# Microscope camera adapter

**Who and why**
- Laboratories own good microscopes and compact cameras. They want pictures without buying a dedicated microscope camera.
- The adapter replaces an eyepiece and holds one model of compact camera, looking down the tube.

**Microscope**
- Upright tube: 30 mm bore, 33 to 35.5 mm outside, clear for 30 mm inside and 15 mm outside below the rim.
- Image 10 mm below the rim; image-side NA up to 0.025; infinity and 160 mm stands.

**Camera**
- 400 g; socket 1/4-20 UNC to ISO 1222, taking 4 to 5 mm of thread.
- Lens axis 27 mm from the base; socket 20 mm to its side and 13 mm from the camera's back.
- Barrel 42 mm across, without a thread; it may carry no load. Its rim is 60 mm from the back when off, 78 to 82 mm when on.
- Entrance pupil about 65 mm from the back. Zoom sees 75 down to 20 degrees diagonally.

**Targets**
- Field at least 20 mm across, sharp to its edge.
- No room light in the picture; dust must not show as sharp specks.
- Height above the tube's rim at most 150 mm; mass at most 500 g without camera.
- Camera weight moves its lens less than 0.3 mm off the optical axis.
- Tool-free fitting, at any picture angle; then no turning below 0.5 N m.
- Camera fixing survives 1 N m by hand, does not obstruct the camera as it is offered up, and cannot get lost.
- Anything the user pushes on takes under 15 N.
- Stands unaided on a level bench without the camera.

**Environment**
- 10 to 40 °C, wiped with 70% ethanol, never immersed or autoclaved.

**Supply**
- 400 a year.
- We are a small instrument maker with machining, sheet-metal and assembly benches, and suppliers of castings, mouldings, printed parts, optics, coatings and standard hardware.

The designer's answer:

**Where the camera must sit**

The barrel may carry nothing, so a ring on the lens is out. The tripod socket is the only strong point. I hang the camera lens down, with its base against an upright plate whose face is 27 mm from the optical axis.

The optics set the height. I need a relay that takes the microscope's image and sends parallel light to a camera focused at infinity. Its exit pupil must meet the camera's entrance pupil, 15 mm behind the barrel's rim. At 30 mm focal length the pupil lies about 21 mm above the eye lens. Scaled to 20 mm it would lie at 14 mm, and the rim would hit the glass. Scaled to 60 mm, the 69 mm from field stop to pupil doubles and the adapter stands about 200 mm above the tube, against 150 allowed. At 30 mm a 20 mm field spans 2 × atan(10/30) = 37 degrees, inside the zoom range.

One N-LAK8 lens of 30 mm focal length would spread colour over 30/53.8 = 0.56 mm of focus. The depth of focus is only 0.00055/(2 × 0.025²) = 0.44 mm each way, and field curvature alone uses that up. So I share the work between a 46 mm singlet and a 76 mm doublet, whose flint takes back most of the colour. With principal planes 6.4 mm apart, 1/46 + 1/76 − 6.4/(46 × 76) gives 30 mm. Both are bought, 30 mm in diameter.

I estimate the exit pupil at 20 mm above the top flange on infinity stands and 26 mm on 160 mm stands. The camera's back therefore stops 88 mm above the flange, which puts its entrance pupil at 23 mm, midway.

**Holding tubes of different outside sizes**

The 30 mm bore is the one dependable size. A brass spigot, 29.96 mm in diameter and 24.5 mm long, centres the adapter there, and its collar rests on the tube's rim. A sleeve with a 36 mm socket surrounds the tube.

I consider a split ring for clamping. Between 35.5 and 33 mm it must close by 7.9 mm round its circumference. A 4 mm wall, thick enough for an M3 thread, would strain by 2 × (1/18.5 − 1/19.75) = 0.7%, and 6061-T6 yields at about 0.4%. One M3 thumbscrew covers the range instead, pinching the tube's wall against the spigot. At 0.15 N m it presses with about 150/(0.2 × 3) = 250 N. With friction of 0.15 on both sides of the smallest tube, it holds 0.15 × 250 × (16.5 + 15) = 1,180 N mm. The screw is brass to spare the tube, and an undercut in the spigot takes its tip when no tube is there.

**Stop, dust and lenses**

A 3 mm borosilicate glass closes the spigot and lifts the image by 3 × (1 − 1/1.47), about 1 mm. The 23 mm field stop therefore sits 9 mm below the tube's rim. The glass lies 5 mm under the stop, so at the widest aperture a speck on it spreads over 2 × 0.025 × 5 = 0.25 mm. An O-ring squeezed 20% holds it, so no metal grips the glass.

The lenses stand in a cell bored 30.1 mm. Over 30 °C brass and glass differ by about 0.01 mm, which that play absorbs. A spacer sets the air gap, and a threaded ring presses the stack against the top flange. The spigot screws into the same M31 × 0.5 thread.

The cell slides into the sleeve until its neck lands on top. A cone-point set screw bears on the lower flank of a vee in the spigot's collar and draws the neck down.

**The plate and its captive screw**

A bent 3 mm sheet could carry 400 g, but the camera screw must disappear while the camera is slid on, and sheet has no depth for it. I mill the bracket from aluminium bar with an 8.5 mm plate. A counterbore 6 mm deep takes the 5.5 mm thread and leaves a 2.5 mm floor. The screw stands out 4.5 mm in use and sinks 0.5 mm below the surface when pushed back. The floor stops the thread and the knob stops the other end, so the screw stays captive.

A lip over the camera's back stops it pivoting as the knob is tightened. At 1 N m, with the shortest lever of 15 mm, the lip sees 67 N. If only 10 mm of its 3 mm thickness works, 67 × 8/15 = 36 MPa, which is low for 6061-T6, yielding at about 275 MPa.

At 1 N m the screw pulls about 1,000/(0.2 × 6.35) = 790 N. Its 4.7 mm stem, cross-drilled 2 mm, keeps 8.2 mm², so the pull gives 96 MPa. The torque adds at most about 80 MPa of shear: √(96² + 3 × 80²) = 170 MPa together, which the steel bears, as drawn 11SMnPb30 yields at about 400 MPa. A spring pin ties it to a 29 mm knurled knob. Pull and torque load the pin with √(790² + (2 × 1,000/4.7)²) = 900 N, against 2,820 N in double shear.

Two M3 × 12 screws, 16 mm apart, draw the bracket's saddle onto the sleeve. They engage 4.5 mm of its 5 mm wall and end 0.5 mm short of the bore. The knob's 1 N m puts at most 1,000/16 = 63 N of shear on each, or 13 MPa, which is little for a stainless M3 screw, good for at least 120 MPa in shear.

**Standing on a 30 mm foot**

With the camera screw pushed back, the bracket, knob and screw pull about 5,400 g mm to one side. The spigot's chamfered foot has a radius of 14.5 mm. With a brass cell the adapter weighs about 440 g and its centre lies 12.3 mm out. An aluminium cell saves 46 g and moves the centre to 13.8 mm, almost at the edge. A brass sleeve would help, but adds about 155 g and breaks the mass limit. So the cell and spigot are brass, and the sleeve and bracket aluminium.

**Keeping out room light**

An EPDM cup snaps over the cell's 42 mm flange. With the camera off, its barrel clears the cup as the camera slides in sideways. Switched on, the barrel comes down into the 43 mm bore. The bead stretches only 0.5 mm a side, over a lead cone of 19 degrees. I estimate a push of about 6.5 N at a friction of 0.8.

**Making 400 a year**

- Sleeve, cell, spigot, spacer and retaining ring are turned from hollow stock. Fits that must run true are cut in one chucking, with reliefs behind the threads. The sleeve is then cross-drilled and tapped, and the ring slotted.
- The bracket is milled from the camera side and from the back, so its inside corner is round and its saddle open.
- Camera screw and knob are turned and cross-drilled; the thumbscrew is turned from hexagon bar.
- The cup is compression moulded. Its rib must stretch by nearly a fifth to leave the core, so it stays thin.
- The dust glass is cut from sheet, ground and polished.
- Aluminium is black anodised; brass and the camera screw are blackened.
- Lenses, O-ring, washer, pin, cap screws and set screw are bought.

**Putting it together**

With the cell flange down, I load singlet, spacer and doublet, then screw in the ring lightly and lacquer it. The spigot follows with thread locker, then the O-ring and dust glass. The sleeve slides on and the set screw locks it. The bracket is screwed on. The camera screw goes in from the front, washer and knob from behind, and the pin is driven. Thumbscrew and cup come last.

**Check against the brief**

- Tube and camera interfaces: met. The spigot reaches 24.5 mm down the tube, where 30 is clear, and the sleeve 11.5 mm outside it, where 15 is. The camera screw enters 4.5 mm, within 4 to 5. The thumbscrew reaches every tube from 33 to 35.5 mm.
- Field: met at 23 mm. Sharp to the edge of 20 mm: missed slightly. I estimate a focus error of 0.45 to 0.5 mm already at 19 mm, against 0.44 mm of depth. I wanted to keep these two bought lens groups, but at 20 mm the error grows to about 0.5 × (20/19)² = 0.55 mm, so the lens stack must be recalculated for a flatter field before release. The model still has the present stack, without this change.
- Dust: to be tested. The spread is 0.25 mm at an NA of 0.025 but shrinks with the aperture, so strong objectives are the worst case. Room light: to be tested.
- Height above the rim: met, 130.5 mm of 150. Mass: met, about 440 g of 500.
- Camera shift: to be tested, for any give in the joints. The plate itself bends only 125 × 80²/(2 × 69,000 × 1,890) = 0.003 mm.
- Tool-free fitting at any angle: met. Turning resistance: about 1.2 N m at the tube by calculation; to be tested there and at the set screw, which holds the sleeve on the spigot by friction.
- Camera fixing: met for strength, retraction and captivity.
- Push under 15 N: 6.5 N estimated for the cup, to be measured on the first mouldings.
- Standing unaided: met on a level bench, but it tips at about 2 degrees. The user should lay it down.
- Temperature and ethanol wiping: to be tested, mainly on blacking and rubber.

The thumbscrew has no stop outward and comes out if turned far enough.

design.py (build123d, millimetres) builds the pieces and their assembly, and ends with product, the parts list, where each made piece names the folder of its shop programs. Its other words: bodies: what moves as one, the first standing still; joins: how the copies of a body hold; joints: a tree, each at 0 in the pose drawn; holds_by: the pair that keeps a setting, or hand, or load; flexible: thin and springy; stops: copies that meet at the end of a range; order: each copy with the way it comes from, and how far; show: about six seconds of the product at work; comes_out: pulls right out; bends: pressed aside as the other moves; yearly: how many are made in a year; spec: the ratings, loads, sizes and flows of such a product.

FILE: design.py
"""Photo eyepiece with a clamping sleeve and a bracket that holds a compact camera on a microscope."""
import math

from build123d import *


EDGE = 0.3  # broken edges
LEAD = 0.5  # lead-in chamfers
M3, M3_PITCH = 3, 0.5
FINE, FINE_PITCH = 31, 0.5  # M31 x 0.5 in the lens cell

# Sleeve: goes over a microscope tube of 33 to 35.9 outside
SLEEVE_Z, SLEEVE_H, SLEEVE_D = 13, 46.5, 44
SLEEVE_CHAMFER = 0.8
SOCKET_D = 36
SOCKET_DEPTH, SLEEVE_BORE = 12, 34
THUMB_Z, SET_Z, BOLT_ZS = 17, 27.5, (37.5, 53.5)

# Spigot: the standard 30 mm eyepiece fit; its collar rests on the tube's rim
SPIGOT_D, SPIGOT_BORE = 29.96, 25.1
SPIGOT_FIT, SPIGOT_H, COLLAR_H = 24.5, 34.5, 5
SPIGOT_RELIEF_D, RELIEF_W = 30.2, 1.5
BAND_D, BAND_W = 29.5, 2.8  # an undercut keeps the thumbscrew's tip off the fit
THROAT_D, STOP_D, STOP_LAND = 23.5, 23, 0.5
IMAGE_DEPTH, GLASS_SHIFT = 10, 1  # the image lies below the tube's rim and the dust glass lifts it
STOP_Z = SPIGOT_FIT - IMAGE_DEPTH + GLASS_SHIFT
BAFFLES, BAFFLE_Z, BAFFLE_PITCH, BAFFLE_W, BAFFLE_D = 5, 1, 0.8, 0.5, 25.5

# Set screw: its cone bears on the lower flank of a vee in the collar and draws the cell's neck down on the sleeve
SET_L, SET_TIP, SET_BITE, VEE_DEPTH = 5, 0.6, 0.6, 0.8
VEE_Z, VEE_W = SET_Z + VEE_DEPTH - SET_BITE, SET_TIP + 2 * VEE_DEPTH

# Dust glass: seated well below the image, so that specks on it are out of focus
GLASS_D = 25
GLASS_T, DEFOCUS = 3, 5
GLASS_Z = STOP_Z - DEFOCUS - GLASS_T
ORING_BORE, ORING_CORD = 24.5, 1.5  # grips and seals the glass's rim; drawn unsqueezed
GLAND_D, GLAND_W = 27.4, 2  # 20% squeeze between rim and floor, 74% full
GLAND_Z = GLASS_Z + (GLASS_T - GLAND_W) / 2

# Lens cell
CELL_Z = SPIGOT_FIT + COLLAR_H
CELL_D, CELL_BORE = 33.94, 30.1
CELL_FIT = SLEEVE_Z + SLEEVE_H - CELL_Z
NECK_D, NECK_H = 38.5, 2.5
FLANGE_D, FLANGE_H, FLANGE_TOP_D, FLANGE_LEAD = 42, 2, 40.6, 1
CELL_H = CELL_FIT + NECK_H + FLANGE_H
WINDOW_D, SEAT_T = 26, 1
CELL_THREAD, CELL_RELIEF_D, CELL_LEAD = 8.5, 31.2, 0.8

# Lens stack: focal length 30, front focus in the field stop, exit pupil 20 (infinity tube) to 26 (160 tube) above the flange;
# distortion 2.6% at field 16 and under 5% at field 22
LENS_D, APERTURE, BEVEL = 30, 28, 0.2  # rims and seats are bevelled
EYE_UPPER_R, EYE_LOWER_R, EYE_T = 500, -34.5, 11  # N-LAK8 (713538)
CROWN_R, CEMENT_R, FLINT_R, CROWN_T, FLINT_T = 80, -21, -90, 10, 2  # N-LAK8 on N-SF6 (805254)
SPACER_H = 7.5
RING_H, SLOT_W, SLOT_DEPTH = 3, 1.6, 1

# Bracket: its sizes run from the foot and from the back face
FOOT_Z, BACK_Y = 28, 35.5
PLATE_W, PLATE_L, PLATE_T = 37, 127, 8.5
LOBE_X, LOBE_L, LOBE_R = 35, 31.5, 6
LIP_H, LIP_T, LIP_CORNER = 16.5, 3, 2
SADDLE_H, SADDLE_L, FOOT_CHAMFER = 18.5, 31.5, 5
BOLT_L, BOLT_HOLE, BOLT_CBORE, BOLT_SINK = 12, 3.4, 6.5, 6
CAMERA_X, CAMERA_Z = 20, 139
CAMERA_CBORE = 7
CAMERA_HOLE, CAMERA_SINK = 4.9, 6

# Camera screw: 1/4-20 UNC tripod thread to ISO 1222
TRIPOD, TRIPOD_PITCH, TRIPOD_L, TRIPOD_OUT, TRIPOD_LEAD = 6.35, 1.27, 5.5, 4.5, 0.8
STEM_D, TAIL_L = 4.7, 9  # plain and under the thread's root, so that no step passes the bracket's hole
WASHER_D, WASHER_BORE, WASHER_T = 16, 5.3, 1
STEM_END = TRIPOD_OUT + PLATE_T + WASHER_T
RETRACT = CAMERA_SINK - TRIPOD_L + TRIPOD_OUT
KNOB_D, KNOB_T, KNOB_CHAMFER, BOSS_D, BOSS_L = 29, 9, 1, 12, 6
KNURL_TEETH, KNURL_DEPTH, KNURL_TWIST = 72, 0.35, 30  # diamond knurl; degrees of twist across the rim
KNURL_TIP = 0.15  # the diamonds end this far short of a point
KNOB_HOLE, KNOB_DRILL = 4.8, 10
PIN_D, PIN_L, PIN_AT = 2, 10, BOSS_L / 2  # a spring pin through boss and stem carries torque and pull

# Thumbscrew: 5/16 inch hexagon bar with turned corners
THUMB_L, THUMB_OUT = 10, 5.5
HEAD_D, HEAD_AF, HEAD_T, DIMPLE_D = 8.7, 7.94, 3, 1.6
THUMB_RELIEF_D, THUMB_RELIEF_W = 2.3, 1.1  # a relief in place of the thread's run-out

# Light cup: bore and height of bead, groove, rib, two steps and rim; the rib rests on the flange
CUP_D = 45
BEAD_D, BEAD_H, BEAD_R = 41, 2.2, 0.15  # catches under the flange
GROOVE_D, GROOVE_H = FLANGE_D - 0.2, FLANGE_H + 0.2  # grips the flange's rim and leaves the bead room to close
MOUTH_D, MOUTH_H = FLANGE_D + 0.2, 1.7  # a cone under the bead starts it over the flange
CUP_STEPS = [(BEAD_D, BEAD_H), (GROOVE_D, GROOVE_H), (36, 1), (40, 1), (41.5, 1), (43, 8.6)]
CUP_H = sum(h for _, h in CUP_STEPS)
CUP_SEAT, CUP_OFF = BEAD_H + GROOVE_H, 10  # how far it reaches over the flange, and how far it is lifted to come away
CUP_Z = CELL_Z + CELL_H - CUP_SEAT

UP = (Align.CENTER, Align.CENTER, Align.MIN)


def sag(radius, d=APERTURE + 2 * BEVEL):
    """How far a lens face falls from its vertex at diameter d."""
    return radius - math.copysign(math.sqrt(radius**2 - d**2 / 4), radius)


EYE_Z = CELL_Z + CELL_H - SEAT_T + sag(EYE_UPPER_R, WINDOW_D + 2 * BEVEL) - EYE_T
SPACER_Z = EYE_Z - sag(EYE_LOWER_R) - SPACER_H
CROWN_Z = SPACER_Z + sag(CROWN_R) - CROWN_T
FLINT_Z = CROWN_Z - FLINT_T
RING_Z = FLINT_Z - sag(FLINT_R) - RING_H
TIP_Y = BACK_Y - PLATE_T - TRIPOD_OUT
KNOB_Y = BACK_Y + WASHER_T
HEAD_Y = -SLEEVE_D / 2 - THUMB_OUT


def boss(d, z, height, mode=Mode.ADD):
    with Locations((0, 0, z)):
        Cylinder(d / 2, height, align=UP, mode=mode)


def bore(d, z, height):
    boss(d, z, height, Mode.SUBTRACT)


def cone(lower_d, upper_d, z, height, mode=Mode.SUBTRACT):
    with Locations((0, 0, z)):
        Cone(lower_d / 2, upper_d / 2, height, align=UP, mode=mode)


def cross_hole(z):
    with Locations((0, 0, z)):
        Cylinder(PIN_D / 2, 2 * BOSS_D, rotation=(90, 0, 0), mode=Mode.SUBTRACT)


def rims(part, *places):
    """The round edges at these (diameter, height)."""
    return [e for e in part.edges().filter_by(GeomType.CIRCLE) if any(math.dist((2 * e.radius, e.arc_center.Z), p) < 1e-3 for p in places)]


def make_bracket():
    half, lobe_y, lip_y = PLATE_W / 2, PLATE_L - LOBE_L, PLATE_L - LIP_T
    with BuildPart() as bracket:
        with BuildSketch() as outline:
            Polygon((-half, 0), (half, 0), (half, lobe_y), (LOBE_X, lobe_y), (LOBE_X, PLATE_L), (-half, PLATE_L), align=None)
            fillet(outline.vertices().group_by(Axis.Y)[1], LOBE_R)
        extrude(amount=SADDLE_H)
        with BuildSketch(Plane.YZ) as side:
            Polygon((0, 0), (PLATE_L, 0), (PLATE_L, LIP_H), (lip_y, LIP_H), (lip_y, PLATE_T),
                    (SADDLE_L, PLATE_T), (SADDLE_L, SADDLE_H), (0, SADDLE_H), align=None)
            chamfer(side.vertices().sort_by_distance((0, 0))[0], FOOT_CHAMFER)
        extrude(amount=PLATE_W, both=True, mode=Mode.INTERSECT)
        chamfer(bracket.faces().filter_by(Axis.Z).sort_by(Axis.Y)[-1].edges().filter_by(Axis.Y), LIP_CORNER)
        with BuildSketch(Plane.XZ), Locations((0, BACK_Y)):
            Circle(SLEEVE_D / 2)
        extrude(amount=-SADDLE_L, mode=Mode.SUBTRACT)
        with Locations(*[Pos(0, z - FOOT_Z) * Rot(180, 0, 0) for z in BOLT_ZS]):
            CounterBoreHole(BOLT_HOLE / 2, BOLT_CBORE / 2, BOLT_SINK)
        with Locations((CAMERA_X, CAMERA_Z - FOOT_Z, PLATE_T)):
            CounterBoreHole(CAMERA_HOLE / 2, CAMERA_CBORE / 2, CAMERA_SINK)
        chamfer(rims(bracket, (CAMERA_CBORE, PLATE_T)), LEAD)
    return bracket.part


def make_sleeve():
    with BuildPart() as sleeve:
        boss(SLEEVE_D, 0, SLEEVE_H)
        bore(SLEEVE_BORE, 0, SLEEVE_H)
        bore(SOCKET_D, 0, SOCKET_DEPTH)
        chamfer(rims(sleeve, (SLEEVE_D, 0), (SLEEVE_D, SLEEVE_H)), SLEEVE_CHAMFER)
        chamfer(rims(sleeve, (SOCKET_D, 0), (SLEEVE_BORE, SLEEVE_H)), LEAD)
        for way, heights in ((1, (THUMB_Z, SET_Z)), (-1, BOLT_ZS)):
            with BuildSketch(Plane.XZ), Locations(*[(0, z - SLEEVE_Z) for z in heights]):
                Circle(M3 / 2)
            extrude(amount=way * SLEEVE_D, mode=Mode.SUBTRACT)
    return sleeve.part


def make_lens_cell():
    with BuildPart() as cell:
        boss(CELL_D, 0, CELL_FIT)
        boss(NECK_D, CELL_FIT, NECK_H)
        boss(FLANGE_D, CELL_H - FLANGE_H, FLANGE_H - FLANGE_LEAD)
        cone(FLANGE_D, FLANGE_TOP_D, CELL_H - FLANGE_LEAD, FLANGE_LEAD, Mode.ADD)
        bore(WINDOW_D, 0, CELL_H)
        bore(CELL_BORE, 0, CELL_H - SEAT_T)
        bore(FINE, 0, CELL_THREAD)
        bore(CELL_RELIEF_D, CELL_THREAD, RELIEF_W)
        cone(FINE - FINE_PITCH, CELL_BORE, CELL_THREAD + RELIEF_W, CELL_LEAD)
        chamfer(rims(cell, (CELL_D, 0), (FLANGE_D, CELL_H - FLANGE_H), (WINDOW_D, CELL_H)), EDGE)
        chamfer(rims(cell, (WINDOW_D, CELL_H - SEAT_T)), BEVEL)
    return cell.part


def make_spigot():
    with BuildPart() as spigot:
        boss(SPIGOT_D, 0, SPIGOT_FIT)
        boss(CELL_D, SPIGOT_FIT, COLLAR_H)
        boss(SPIGOT_RELIEF_D, CELL_Z, RELIEF_W)
        boss(FINE, CELL_Z + RELIEF_W, SPIGOT_H - CELL_Z - RELIEF_W)
        with BuildSketch(Plane.XZ):
            with Locations((SPIGOT_D / 2, THUMB_Z)):
                Rectangle(SPIGOT_D - BAND_D, BAND_W)
            with Locations(((CELL_D - VEE_DEPTH) / 2, VEE_Z)):
                Trapezoid(VEE_W, VEE_DEPTH, 45, rotation=90)
        revolve(axis=Axis.Z, mode=Mode.SUBTRACT)
        bore(SPIGOT_BORE, 0, GLASS_Z + GLASS_T)
        bore(THROAT_D, 0, STOP_Z)
        bore(STOP_D, STOP_Z, STOP_LAND)
        cone(STOP_D, APERTURE, STOP_Z + STOP_LAND, SPIGOT_H - STOP_Z - STOP_LAND)
        chamfer(rims(spigot, (SPIGOT_D, 0), (FINE, SPIGOT_H)), LEAD)
        chamfer(rims(spigot, (SPIGOT_BORE, 0), (CELL_D, SPIGOT_FIT)), EDGE)
        bore(GLAND_D, GLAND_Z, GLAND_W)
        for k in range(BAFFLES):
            bore(BAFFLE_D, BAFFLE_Z + k * BAFFLE_PITCH, BAFFLE_W)
    return spigot.part


def make_spacer():
    with BuildPart() as spacer:
        boss(LENS_D, 0, SPACER_H)
        bore(APERTURE, 0, SPACER_H)
        chamfer(spacer.edges().filter_by(GeomType.CIRCLE), BEVEL)
    return spacer.part


def make_retaining_ring():
    with BuildPart() as ring:
        boss(FINE, 0, RING_H)
        chamfer(rims(ring, (FINE, RING_H)), LEAD)
        bore(APERTURE, 0, RING_H)
        chamfer(rims(ring, (APERTURE, RING_H)), BEVEL)
        Box(2 * FINE, SLOT_W, SLOT_DEPTH, align=UP, mode=Mode.SUBTRACT)
    return ring.part


def make_camera_screw():
    with BuildPart() as screw:
        boss(TRIPOD, 0, TRIPOD_L)
        boss(STEM_D, 0, STEM_END + TAIL_L)
        chamfer(rims(screw, (TRIPOD, 0)), TRIPOD_LEAD)
        chamfer(rims(screw, (STEM_D, STEM_END + TAIL_L)), LEAD)
        cross_hole(STEM_END + PIN_AT)
    return screw.part


def make_knob():
    with BuildPart() as knob:
        boss(KNOB_D, BOSS_L, KNOB_T)
        chamfer(knob.edges().filter_by(GeomType.CIRCLE), KNOB_CHAMFER)
        with BuildSketch(Plane.XY.offset(BOSS_L), mode=Mode.PRIVATE) as teeth:
            radii = [KNOB_D / 2 - KNURL_DEPTH, KNOB_D / 2 + KNURL_TIP] * KNURL_TEETH
            Polygon(*[Vector(r, 0).rotate(Axis.Z, 180 * k / KNURL_TEETH) for k, r in enumerate(radii)], align=None)
        for twist in (KNURL_TWIST, -KNURL_TWIST):
            add(Solid.extrude_linear_with_rotation(teeth.sketch.face(), (0, 0, BOSS_L), (0, 0, KNOB_T), twist), mode=Mode.INTERSECT)
        boss(BOSS_D, 0, BOSS_L)
        bore(KNOB_HOLE, 0, KNOB_DRILL)
        cross_hole(PIN_AT)
    return knob.part


def make_thumbscrew():
    with BuildPart() as screw:
        boss(HEAD_D, 0, HEAD_T)
        chamfer(rims(screw, (HEAD_D, 0), (HEAD_D, HEAD_T)), EDGE)
        with BuildSketch():
            RegularPolygon(HEAD_AF / 2, 6, major_radius=False)
        extrude(amount=HEAD_T, mode=Mode.INTERSECT)
        cone(0, DIMPLE_D, HEAD_T - DIMPLE_D / 2, DIMPLE_D / 2)
        boss(THUMB_RELIEF_D, -THUMB_RELIEF_W, THUMB_RELIEF_W)
        boss(M3, -THUMB_L, THUMB_L - THUMB_RELIEF_W)
        chamfer(rims(screw, (M3, -THUMB_L)), LEAD)
    return screw.part


def make_light_cup():
    with BuildPart() as cup:
        boss(CUP_D, 0, CUP_H)
        z = 0
        for d, height in CUP_STEPS:
            bore(d, z, height)
            z += height
        cone(MOUTH_D, BEAD_D, 0, MOUTH_H)
        catch = (BEAD_D, BEAD_H), (GROOVE_D, BEAD_H)
        fillet(cup.edges().filter_by(GeomType.CIRCLE) - rims(cup, *catch), EDGE)
        fillet(rims(cup, *catch), BEAD_R)
    return cup.part


def make_dust_glass():
    with BuildPart() as glass:
        cone(GLASS_D - 2 * EDGE, GLASS_D, 0, LEAD, Mode.ADD)
        boss(GLASS_D, LEAD, GLASS_T - 2 * LEAD)
        cone(GLASS_D, GLASS_D - 2 * EDGE, GLASS_T - LEAD, LEAD, Mode.ADD)
    return glass.part


def make_lens(upper_r, lower_r, thickness):
    """Its lower vertex is the origin; a radius above 0 is centred below its face."""
    with BuildPart() as lens:
        with BuildSketch(Plane.XZ):
            with BuildLine():
                upper = TangentArc((0, thickness), (LENS_D / 2, thickness - sag(upper_r, LENS_D)), tangent=(1, 0))
                lower = TangentArc((0, 0), (LENS_D / 2, -sag(lower_r, LENS_D)), tangent=(1, 0))
                Line(upper @ 0, lower @ 0)
                Line(upper @ 1, lower @ 1)
            make_face()
        revolve(axis=Axis.Z)
        chamfer(rims(lens, (LENS_D, (upper @ 1).Y), (LENS_D, (lower @ 1).Y)), BEVEL)
    return lens.part


def make_o_ring():
    with BuildPart() as ring:
        Torus((ORING_BORE + ORING_CORD) / 2, ORING_CORD / 2)
    return ring.part


def make_washer():
    with BuildPart() as washer:
        boss(WASHER_D, 0, WASHER_T)
        bore(WASHER_BORE, 0, WASHER_T)
    return washer.part


def make_cap_screw(head_d=5.5, key=2.5, key_depth=1.6):
    with BuildPart() as screw:
        boss(head_d, 0, M3)
        boss(M3, -BOLT_L, BOLT_L)
        chamfer(rims(screw, (head_d, M3), (M3, -BOLT_L)), EDGE)
        with BuildSketch(Plane.XY.offset(M3)):
            RegularPolygon(key / 2, 6, major_radius=False)
        extrude(amount=-key_depth, mode=Mode.SUBTRACT)
    return screw.part


def make_set_screw(key=1.5, key_depth=2):
    with BuildPart() as screw:
        boss(M3, -SET_L, SET_L)
        chamfer(rims(screw, (M3, -SET_L)), (M3 - SET_TIP) / 2)
        with BuildSketch():
            RegularPolygon(key / 2, 6, major_radius=False)
        extrude(amount=-key_depth, mode=Mode.SUBTRACT)
    return screw.part


def make_spring_pin(wall=0.4, slot=0.24):
    with BuildPart() as pin:
        Cylinder(PIN_D / 2, PIN_L)
        chamfer(pin.edges().filter_by(GeomType.CIRCLE), wall / 2)
        Cylinder(PIN_D / 2 - wall, PIN_L, mode=Mode.SUBTRACT)
        with Locations((0, -PIN_D / 2)):
            Box(slot, PIN_D, PIN_L, mode=Mode.SUBTRACT)
    return pin.part


def thread(male, d, pitch, start, end):
    return {"male": male, "d": d, "pitch": pitch, "from": [0, 0, start], "to": [0, 0, end]}


def tapped(side, z, inner=SLEEVE_BORE):
    """An M3 thread through the sleeve's wall."""
    start, end = ([0, side * d / 2, z - SLEEVE_Z] for d in (SLEEVE_D, inner))
    return {"male": False, "d": M3, "pitch": M3_PITCH, "from": start, "to": end}


def made(folder, material, finish, *threads):
    return {"folder": folder, "material": material, "finish": finish, "threads": list(threads)}


if __name__ == "__main__":
    forward, backward = Rot(90, 0, 0), Rot(-90, 0, 0)
    cap_screw = make_cap_screw()
    assembly = Compound(children=[
        Pos(0, 0, SLEEVE_Z) * make_sleeve(),  # Sleeve-1
        Pos(0, 0, CELL_Z) * make_lens_cell(),  # Lens cell-1
        Pos(0, 0, EYE_Z) * make_lens(EYE_UPPER_R, EYE_LOWER_R, EYE_T),  # Eye lens-1
        Pos(0, 0, SPACER_Z) * make_spacer(),  # Spacer-1
        Pos(0, 0, CROWN_Z) * make_lens(CROWN_R, CEMENT_R, CROWN_T),  # Doublet crown-1
        Pos(0, 0, FLINT_Z) * make_lens(CEMENT_R, FLINT_R, FLINT_T),  # Doublet flint-1
        Pos(0, 0, RING_Z) * make_retaining_ring(),  # Retaining ring-1
        Pos(0, 0, 0) * make_spigot(),  # Spigot-1
        Pos(0, 0, GLASS_Z) * make_dust_glass(),  # Dust glass-1
        Pos(0, 0, GLAND_Z + GLAND_W / 2) * make_o_ring(),  # O-ring-1
        Pos(0, SET_BITE - CELL_D / 2 - SET_L, SET_Z) * forward * make_set_screw(),  # Set screw-1
        Pos(0, HEAD_Y, THUMB_Z) * forward * make_thumbscrew(),  # Thumbscrew-1
        Pos(0, BACK_Y, FOOT_Z) * forward * make_bracket(),  # Bracket-1
        *[Pos(0, BACK_Y - BOLT_SINK, z) * backward * cap_screw for z in BOLT_ZS],  # Cap screw
        Pos(CAMERA_X, TIP_Y, CAMERA_Z) * backward * make_camera_screw(),  # Camera screw-1
        Pos(CAMERA_X, BACK_Y, CAMERA_Z) * backward * make_washer(),  # Washer-1
        Pos(CAMERA_X, KNOB_Y, CAMERA_Z) * backward * make_knob(),  # Knob-1
        Pos(CAMERA_X, KNOB_Y + PIN_AT, CAMERA_Z) * make_spring_pin(),  # Spring pin-1
        Pos(0, 0, CUP_Z) * make_light_cup(),  # Light cup-1
    ])

ANODISED = ("aluminium 6061-T6", "black anodised")
BRASS = ("brass C360", "blackened brass")
STEEL = ("free-cutting steel 11SMnPb30", "blackened steel")
GLASS = {"material": "glass", "finish": "clear glass"}
DOUBLET = "achromatic doublet 30 mm, f 76 mm, N-LAK8 and N-SF6, coated 400-700 nm"
THUMB_IN = round((-HEAD_Y - THUMB_L - BAND_D / 2) / M3_PITCH * 360)  # degrees until its tip meets the spigot
THUMB_OFF = round((THUMB_OUT - THUMB_L) / M3_PITCH * 360)  # and until it leaves its thread
KNOB_TURN = round(TRIPOD_OUT / TRIPOD_PITCH * 360)  # degrees until the camera is drawn tight
THUMB_GRIP = [0, HEAD_Y - HEAD_T / 2, THUMB_Z + HEAD_AF / 2]
KNOB_GRIP = [CAMERA_X + KNOB_D / 2, KNOB_Y + BOSS_L + KNOB_T / 2, CAMERA_Z]
WEIGHT = 4.3  # newtons
CLAMPED = [["Thumbscrew-1", "Sleeve-1"], "back pressure of the microscope's tube"]
CUP_CATCH = ["Light cup-1", "Lens cell-1"]

product = {
    "name": "Microscope camera adapter",
    "yearly": 400,
    "pieces": {
        "Bracket": made("bracket", *ANODISED),
        "Sleeve": made("sleeve", *ANODISED, tapped(-1, THUMB_Z, SOCKET_D), tapped(-1, SET_Z), *[tapped(1, z) for z in BOLT_ZS]),
        "Lens cell": made("lens_cell", *BRASS, thread(False, FINE, FINE_PITCH, 0, CELL_THREAD)),  # its weight balances the bracket
        "Spigot": made("spigot", *BRASS, thread(True, FINE, FINE_PITCH, CELL_Z + RELIEF_W, SPIGOT_H)),
        "Spacer": made("spacer", *ANODISED),
        "Retaining ring": made("retaining_ring", *BRASS, thread(True, FINE, FINE_PITCH, 0, RING_H)),
        "Camera screw": made("camera_screw", *STEEL, thread(True, TRIPOD, TRIPOD_PITCH, 0, TRIPOD_L)),
        "Knob": made("knob", *ANODISED),
        "Thumbscrew": made("thumbscrew", *BRASS, thread(True, M3, M3_PITCH, -THUMB_RELIEF_W, -THUMB_L)),  # brass spares the tube
        "Light cup": made("light_cup", "rubber EPDM", "black rubber"),
        "Dust glass": made("dust_glass", "borosilicate glass 3.3", "clear glass"),
        "Eye lens": {"bought": "singlet lens 30 mm, biconvex, f 46 mm, N-LAK8, coated 400-700 nm", "grams": 24.3, **GLASS},
        "Doublet crown": {"bought": DOUBLET, "grams": 16.8, **GLASS},
        "Doublet flint": {"bought": DOUBLET, "grams": 10.3, **GLASS},
        "O-ring": {"bought": "ORING 24.5x1.5"},
        "Washer": {"bought": "flat washer 5.3 x 16 x 1, zinc steel", "material": "mild steel", "finish": "zinc steel", "grams": 1.2},
        "Cap screw": {"bought": "ISO4762 M3x12", "finish": "stainless steel"},
        "Set screw": {"bought": "set screw with cone point ISO 4027 M3 x 5", "material": "steel", "finish": "blackened steel",
                      "grams": 0.2, "threads": [thread(True, M3, M3_PITCH, 0, -SET_L)]},
        "Spring pin": {"bought": "slotted spring pin ISO 8752 2 x 10, heavy duty, 2.82 kN", "material": "spring steel",
                       "finish": "oiled spring steel", "grams": 0.15, "flexible": True},
    },
    "bodies": {"frame": ["Sleeve-1"], "thumbscrew": ["Thumbscrew-1"], "knob": ["Knob-1", "Camera screw-1", "Spring pin-1"],
               "cup": ["Light cup-1"]},
    "joins": [
        ["Spring pin-1", "Knob-1", "press"],
        ["Spring pin-1", "Camera screw-1", "press"],
        ["Dust glass-1", "O-ring-1", "press"],  # pushed through the ring to its seat, 0.6 tight on the diameter
        ["Spigot-1", "Lens cell-1", "glue"],  # screwed in with thread locker
        ["Retaining ring-1", "Lens cell-1", "glue"],  # screwed in lightly and lacquered
        ["Set screw-1", "Sleeve-1", "glue"],  # set to 0.2 N m and lacquered
    ],
    "joints": [
        {"name": "clamp", "type": "screw", "on": "frame", "moves": "thumbscrew", "at": [0, -SLEEVE_D / 2, THUMB_Z], "axis": [0, 1, 0],
         "pitch": M3_PITCH, "range": [THUMB_OFF, THUMB_IN], "comes_out": True},
        # free to turn and slide; in a camera's socket the thread ties the two at 1.27 a turn
        {"name": "knob", "type": "turn-slide", "on": "frame", "moves": "knob", "at": [CAMERA_X, BACK_Y, CAMERA_Z], "axis": [0, 1, 0],
         "range": {"slide": [0, RETRACT]}},
        {"name": "cup", "type": "slide", "on": "frame", "moves": "cup", "at": [0, 0, CUP_Z], "axis": [0, 0, 1],
         "range": [0, CUP_OFF], "comes_out": True, "holds_by": CUP_CATCH},
    ],
    "bends": [CUP_CATCH],  # the flange stretches the bead as it passes
    "stops": [
        {"joint": "clamp", "at": THUMB_IN, "between": ["Thumbscrew-1", "Spigot-1"]},
        {"joint": "knob.slide", "at": 0, "between": ["Knob-1", "Washer-1"]},
        {"joint": "knob.slide", "at": RETRACT, "between": ["Camera screw-1", "Bracket-1"]},
        {"joint": "cup", "at": 0, "between": CUP_CATCH},
    ],
    "order": [
        {"put": ["Lens cell-1"]},
        {"put": ["Eye lens-1"], "from": [0, 0, -1], "travel": 45},
        {"put": ["Spacer-1"], "from": [0, 0, -1], "travel": 45},
        {"put": ["Doublet crown-1", "Doublet flint-1"], "from": [0, 0, -1], "travel": 30},
        {"put": ["Retaining ring-1"], "from": [0, 0, -1], "travel": 15},
        {"put": ["Spigot-1"], "from": [0, 0, -1], "travel": 10},
        {"put": ["O-ring-1"], "from": [0, 0, -1], "travel": 15},
        {"put": ["Dust glass-1"], "from": [0, 0, -1], "travel": 15},
        {"put": ["Sleeve-1"], "from": [0, 0, -1], "travel": 65},
        {"put": ["Set screw-1"], "from": [0, -1, 0], "travel": 10},
        {"put": ["Bracket-1"], "from": [0, 1, 0], "travel": 15},
        {"put": ["Cap screw-1", "Cap screw-2"], "from": [0, 1, 0], "travel": 22},
        {"put": ["Camera screw-1"], "from": [0, -1, 0], "travel": 30},
        {"put": ["Washer-1"], "from": [0, 1, 0], "travel": 12},
        {"put": ["Knob-1"], "from": [0, 1, 0], "travel": 12},
        {"put": ["Spring pin-1"], "from": [0, 0, 1], "travel": 25},
        {"put": ["Thumbscrew-1"], "from": [0, -1, 0], "travel": 10},
        {"put": ["Light cup-1"], "from": [0, 0, 1], "travel": CUP_OFF},
    ],
    "show": [
        {"move": {"cup": CUP_OFF}, "seconds": 0.4},
        {"move": {"cup": 0}, "seconds": 0.6},
        {"move": {"clamp": -720}, "seconds": 1},
        {"move": {"clamp": 900}, "seconds": 1.8},
        {"move": {"knob.slide": TRIPOD_OUT}, "seconds": 0.8},
        {"move": {"knob.slide": 0, "knob.turn": -KNOB_TURN}, "seconds": 2.5},
    ],
    "spec": {
        "mates": [["Camera screw-1", "1/4-20"]],
        "loads": [{"on": "Bracket-1", "newtons": 4, "way": [0, 0, -1], "at": [CAMERA_X, 0, CAMERA_Z]}],  # a 400 g camera
        "wetted": [], "meets": ["ethanol"], "range_c": [10, 40],
        "acts": [
            {"act": "lift", "grip": "Sleeve-1", "at": [SLEEVE_D / 2, 0, BOLT_ZS[0]], "mate": "bench", "by": ["weight"],
             "curve": [[0, 0], [1, WEIGHT], [100, WEIGHT]], "source": "worked"},
            {"act": "press the light cup over the flange", "joint": "cup", "from": CUP_SEAT, "to": 0, "grip": "Light cup-1",
             "at": [CUP_D / 2, 0, CUP_Z + CUP_H / 2], "hold": "Sleeve-1", "by": [CUP_CATCH],
             "curve": [[CUP_SEAT, 0], [3.1, 0], [1.7, 6.5], [1.5, 3], [0.7, 3], [0.4, 0.5], [0, 1]], "source": "worked"},
            {"act": "back off the thumbscrew", "joint": "clamp", "from": 0, "to": -720, "grip": "Thumbscrew-1", "at": THUMB_GRIP,
             "hold": "Sleeve-1", "by": [["Thumbscrew-1", "Sleeve-1"]], "curve": [[0, 3], [-720, 3]], "source": "estimated"},
            {"act": "seat on the microscope", "mate": "eyepiece tube 30 x 35", "grip": "Sleeve-1", "at": [SLEEVE_D / 2, 0, SET_Z],
             "by": ["dry friction of the microscope's tube"], "curve": [[0, -WEIGHT], [SPIGOT_FIT - LEAD, -1], [SPIGOT_FIT, 5]], "source": "estimated"},
            {"act": "tighten the thumbscrew", "joint": "clamp", "from": -720, "to": 90, "grip": "Thumbscrew-1", "at": THUMB_GRIP,
             "hold": "Sleeve-1", "by": CLAMPED, "curve": [[-720, 3], [0, 3], [90, 150]], "source": "usual for the type"},
            {"act": "draw back the camera screw", "joint": "knob.slide", "from": 0, "to": RETRACT, "grip": "Knob-1", "at": KNOB_GRIP,
             "hold": "Bracket-1", "by": [["Camera screw-1", "Bracket-1"]], "curve": [[0, 0.1], [RETRACT, 0.1]], "source": "worked"},
            {"act": "screw on the camera", "joint": "knob.turn", "from": 0, "to": -KNOB_TURN, "grip": "Knob-1", "at": KNOB_GRIP,
             "hold": "Bracket-1", "by": [["Knob-1", "Washer-1"], "back pressure of the camera's base"],
             "curve": [[0, 10], [45 - KNOB_TURN, 15], [-KNOB_TURN, 600]], "source": "usual for the type"},
            {"act": "ease the thumbscrew", "joint": "clamp", "from": 90, "to": -90, "grip": "Thumbscrew-1", "at": THUMB_GRIP,
             "hold": "Sleeve-1", "by": CLAMPED, "curve": [[90, 110], [0, 3], [-90, 3]], "source": "usual for the type"},
            {"act": "turn it on the tube to orient the image", "mate": "eyepiece tube 30 x 35", "grip": "Sleeve-1",
             "at": [SLEEVE_D / 2, 0, SET_Z], "by": ["dry friction of the microscope's tube"], "curve": [[0, 40], [5, 30], [360, 30]], "source": "estimated"},
            {"act": "tighten the thumbscrew again", "joint": "clamp", "from": -90, "to": 90, "grip": "Thumbscrew-1", "at": THUMB_GRIP,
             "hold": "Sleeve-1", "by": CLAMPED, "curve": [[-90, 3], [0, 3], [90, 150]], "source": "usual for the type"},
            {"act": "undo the camera", "joint": "knob.turn", "from": -KNOB_TURN, "to": 0, "grip": "Knob-1", "at": KNOB_GRIP,
             "hold": "Bracket-1", "by": [["Knob-1", "Washer-1"], "back pressure of the camera's base"],
             "curve": [[-KNOB_TURN, 450], [45 - KNOB_TURN, 15], [0, 10]], "source": "usual for the type"},
        ],
    },
}
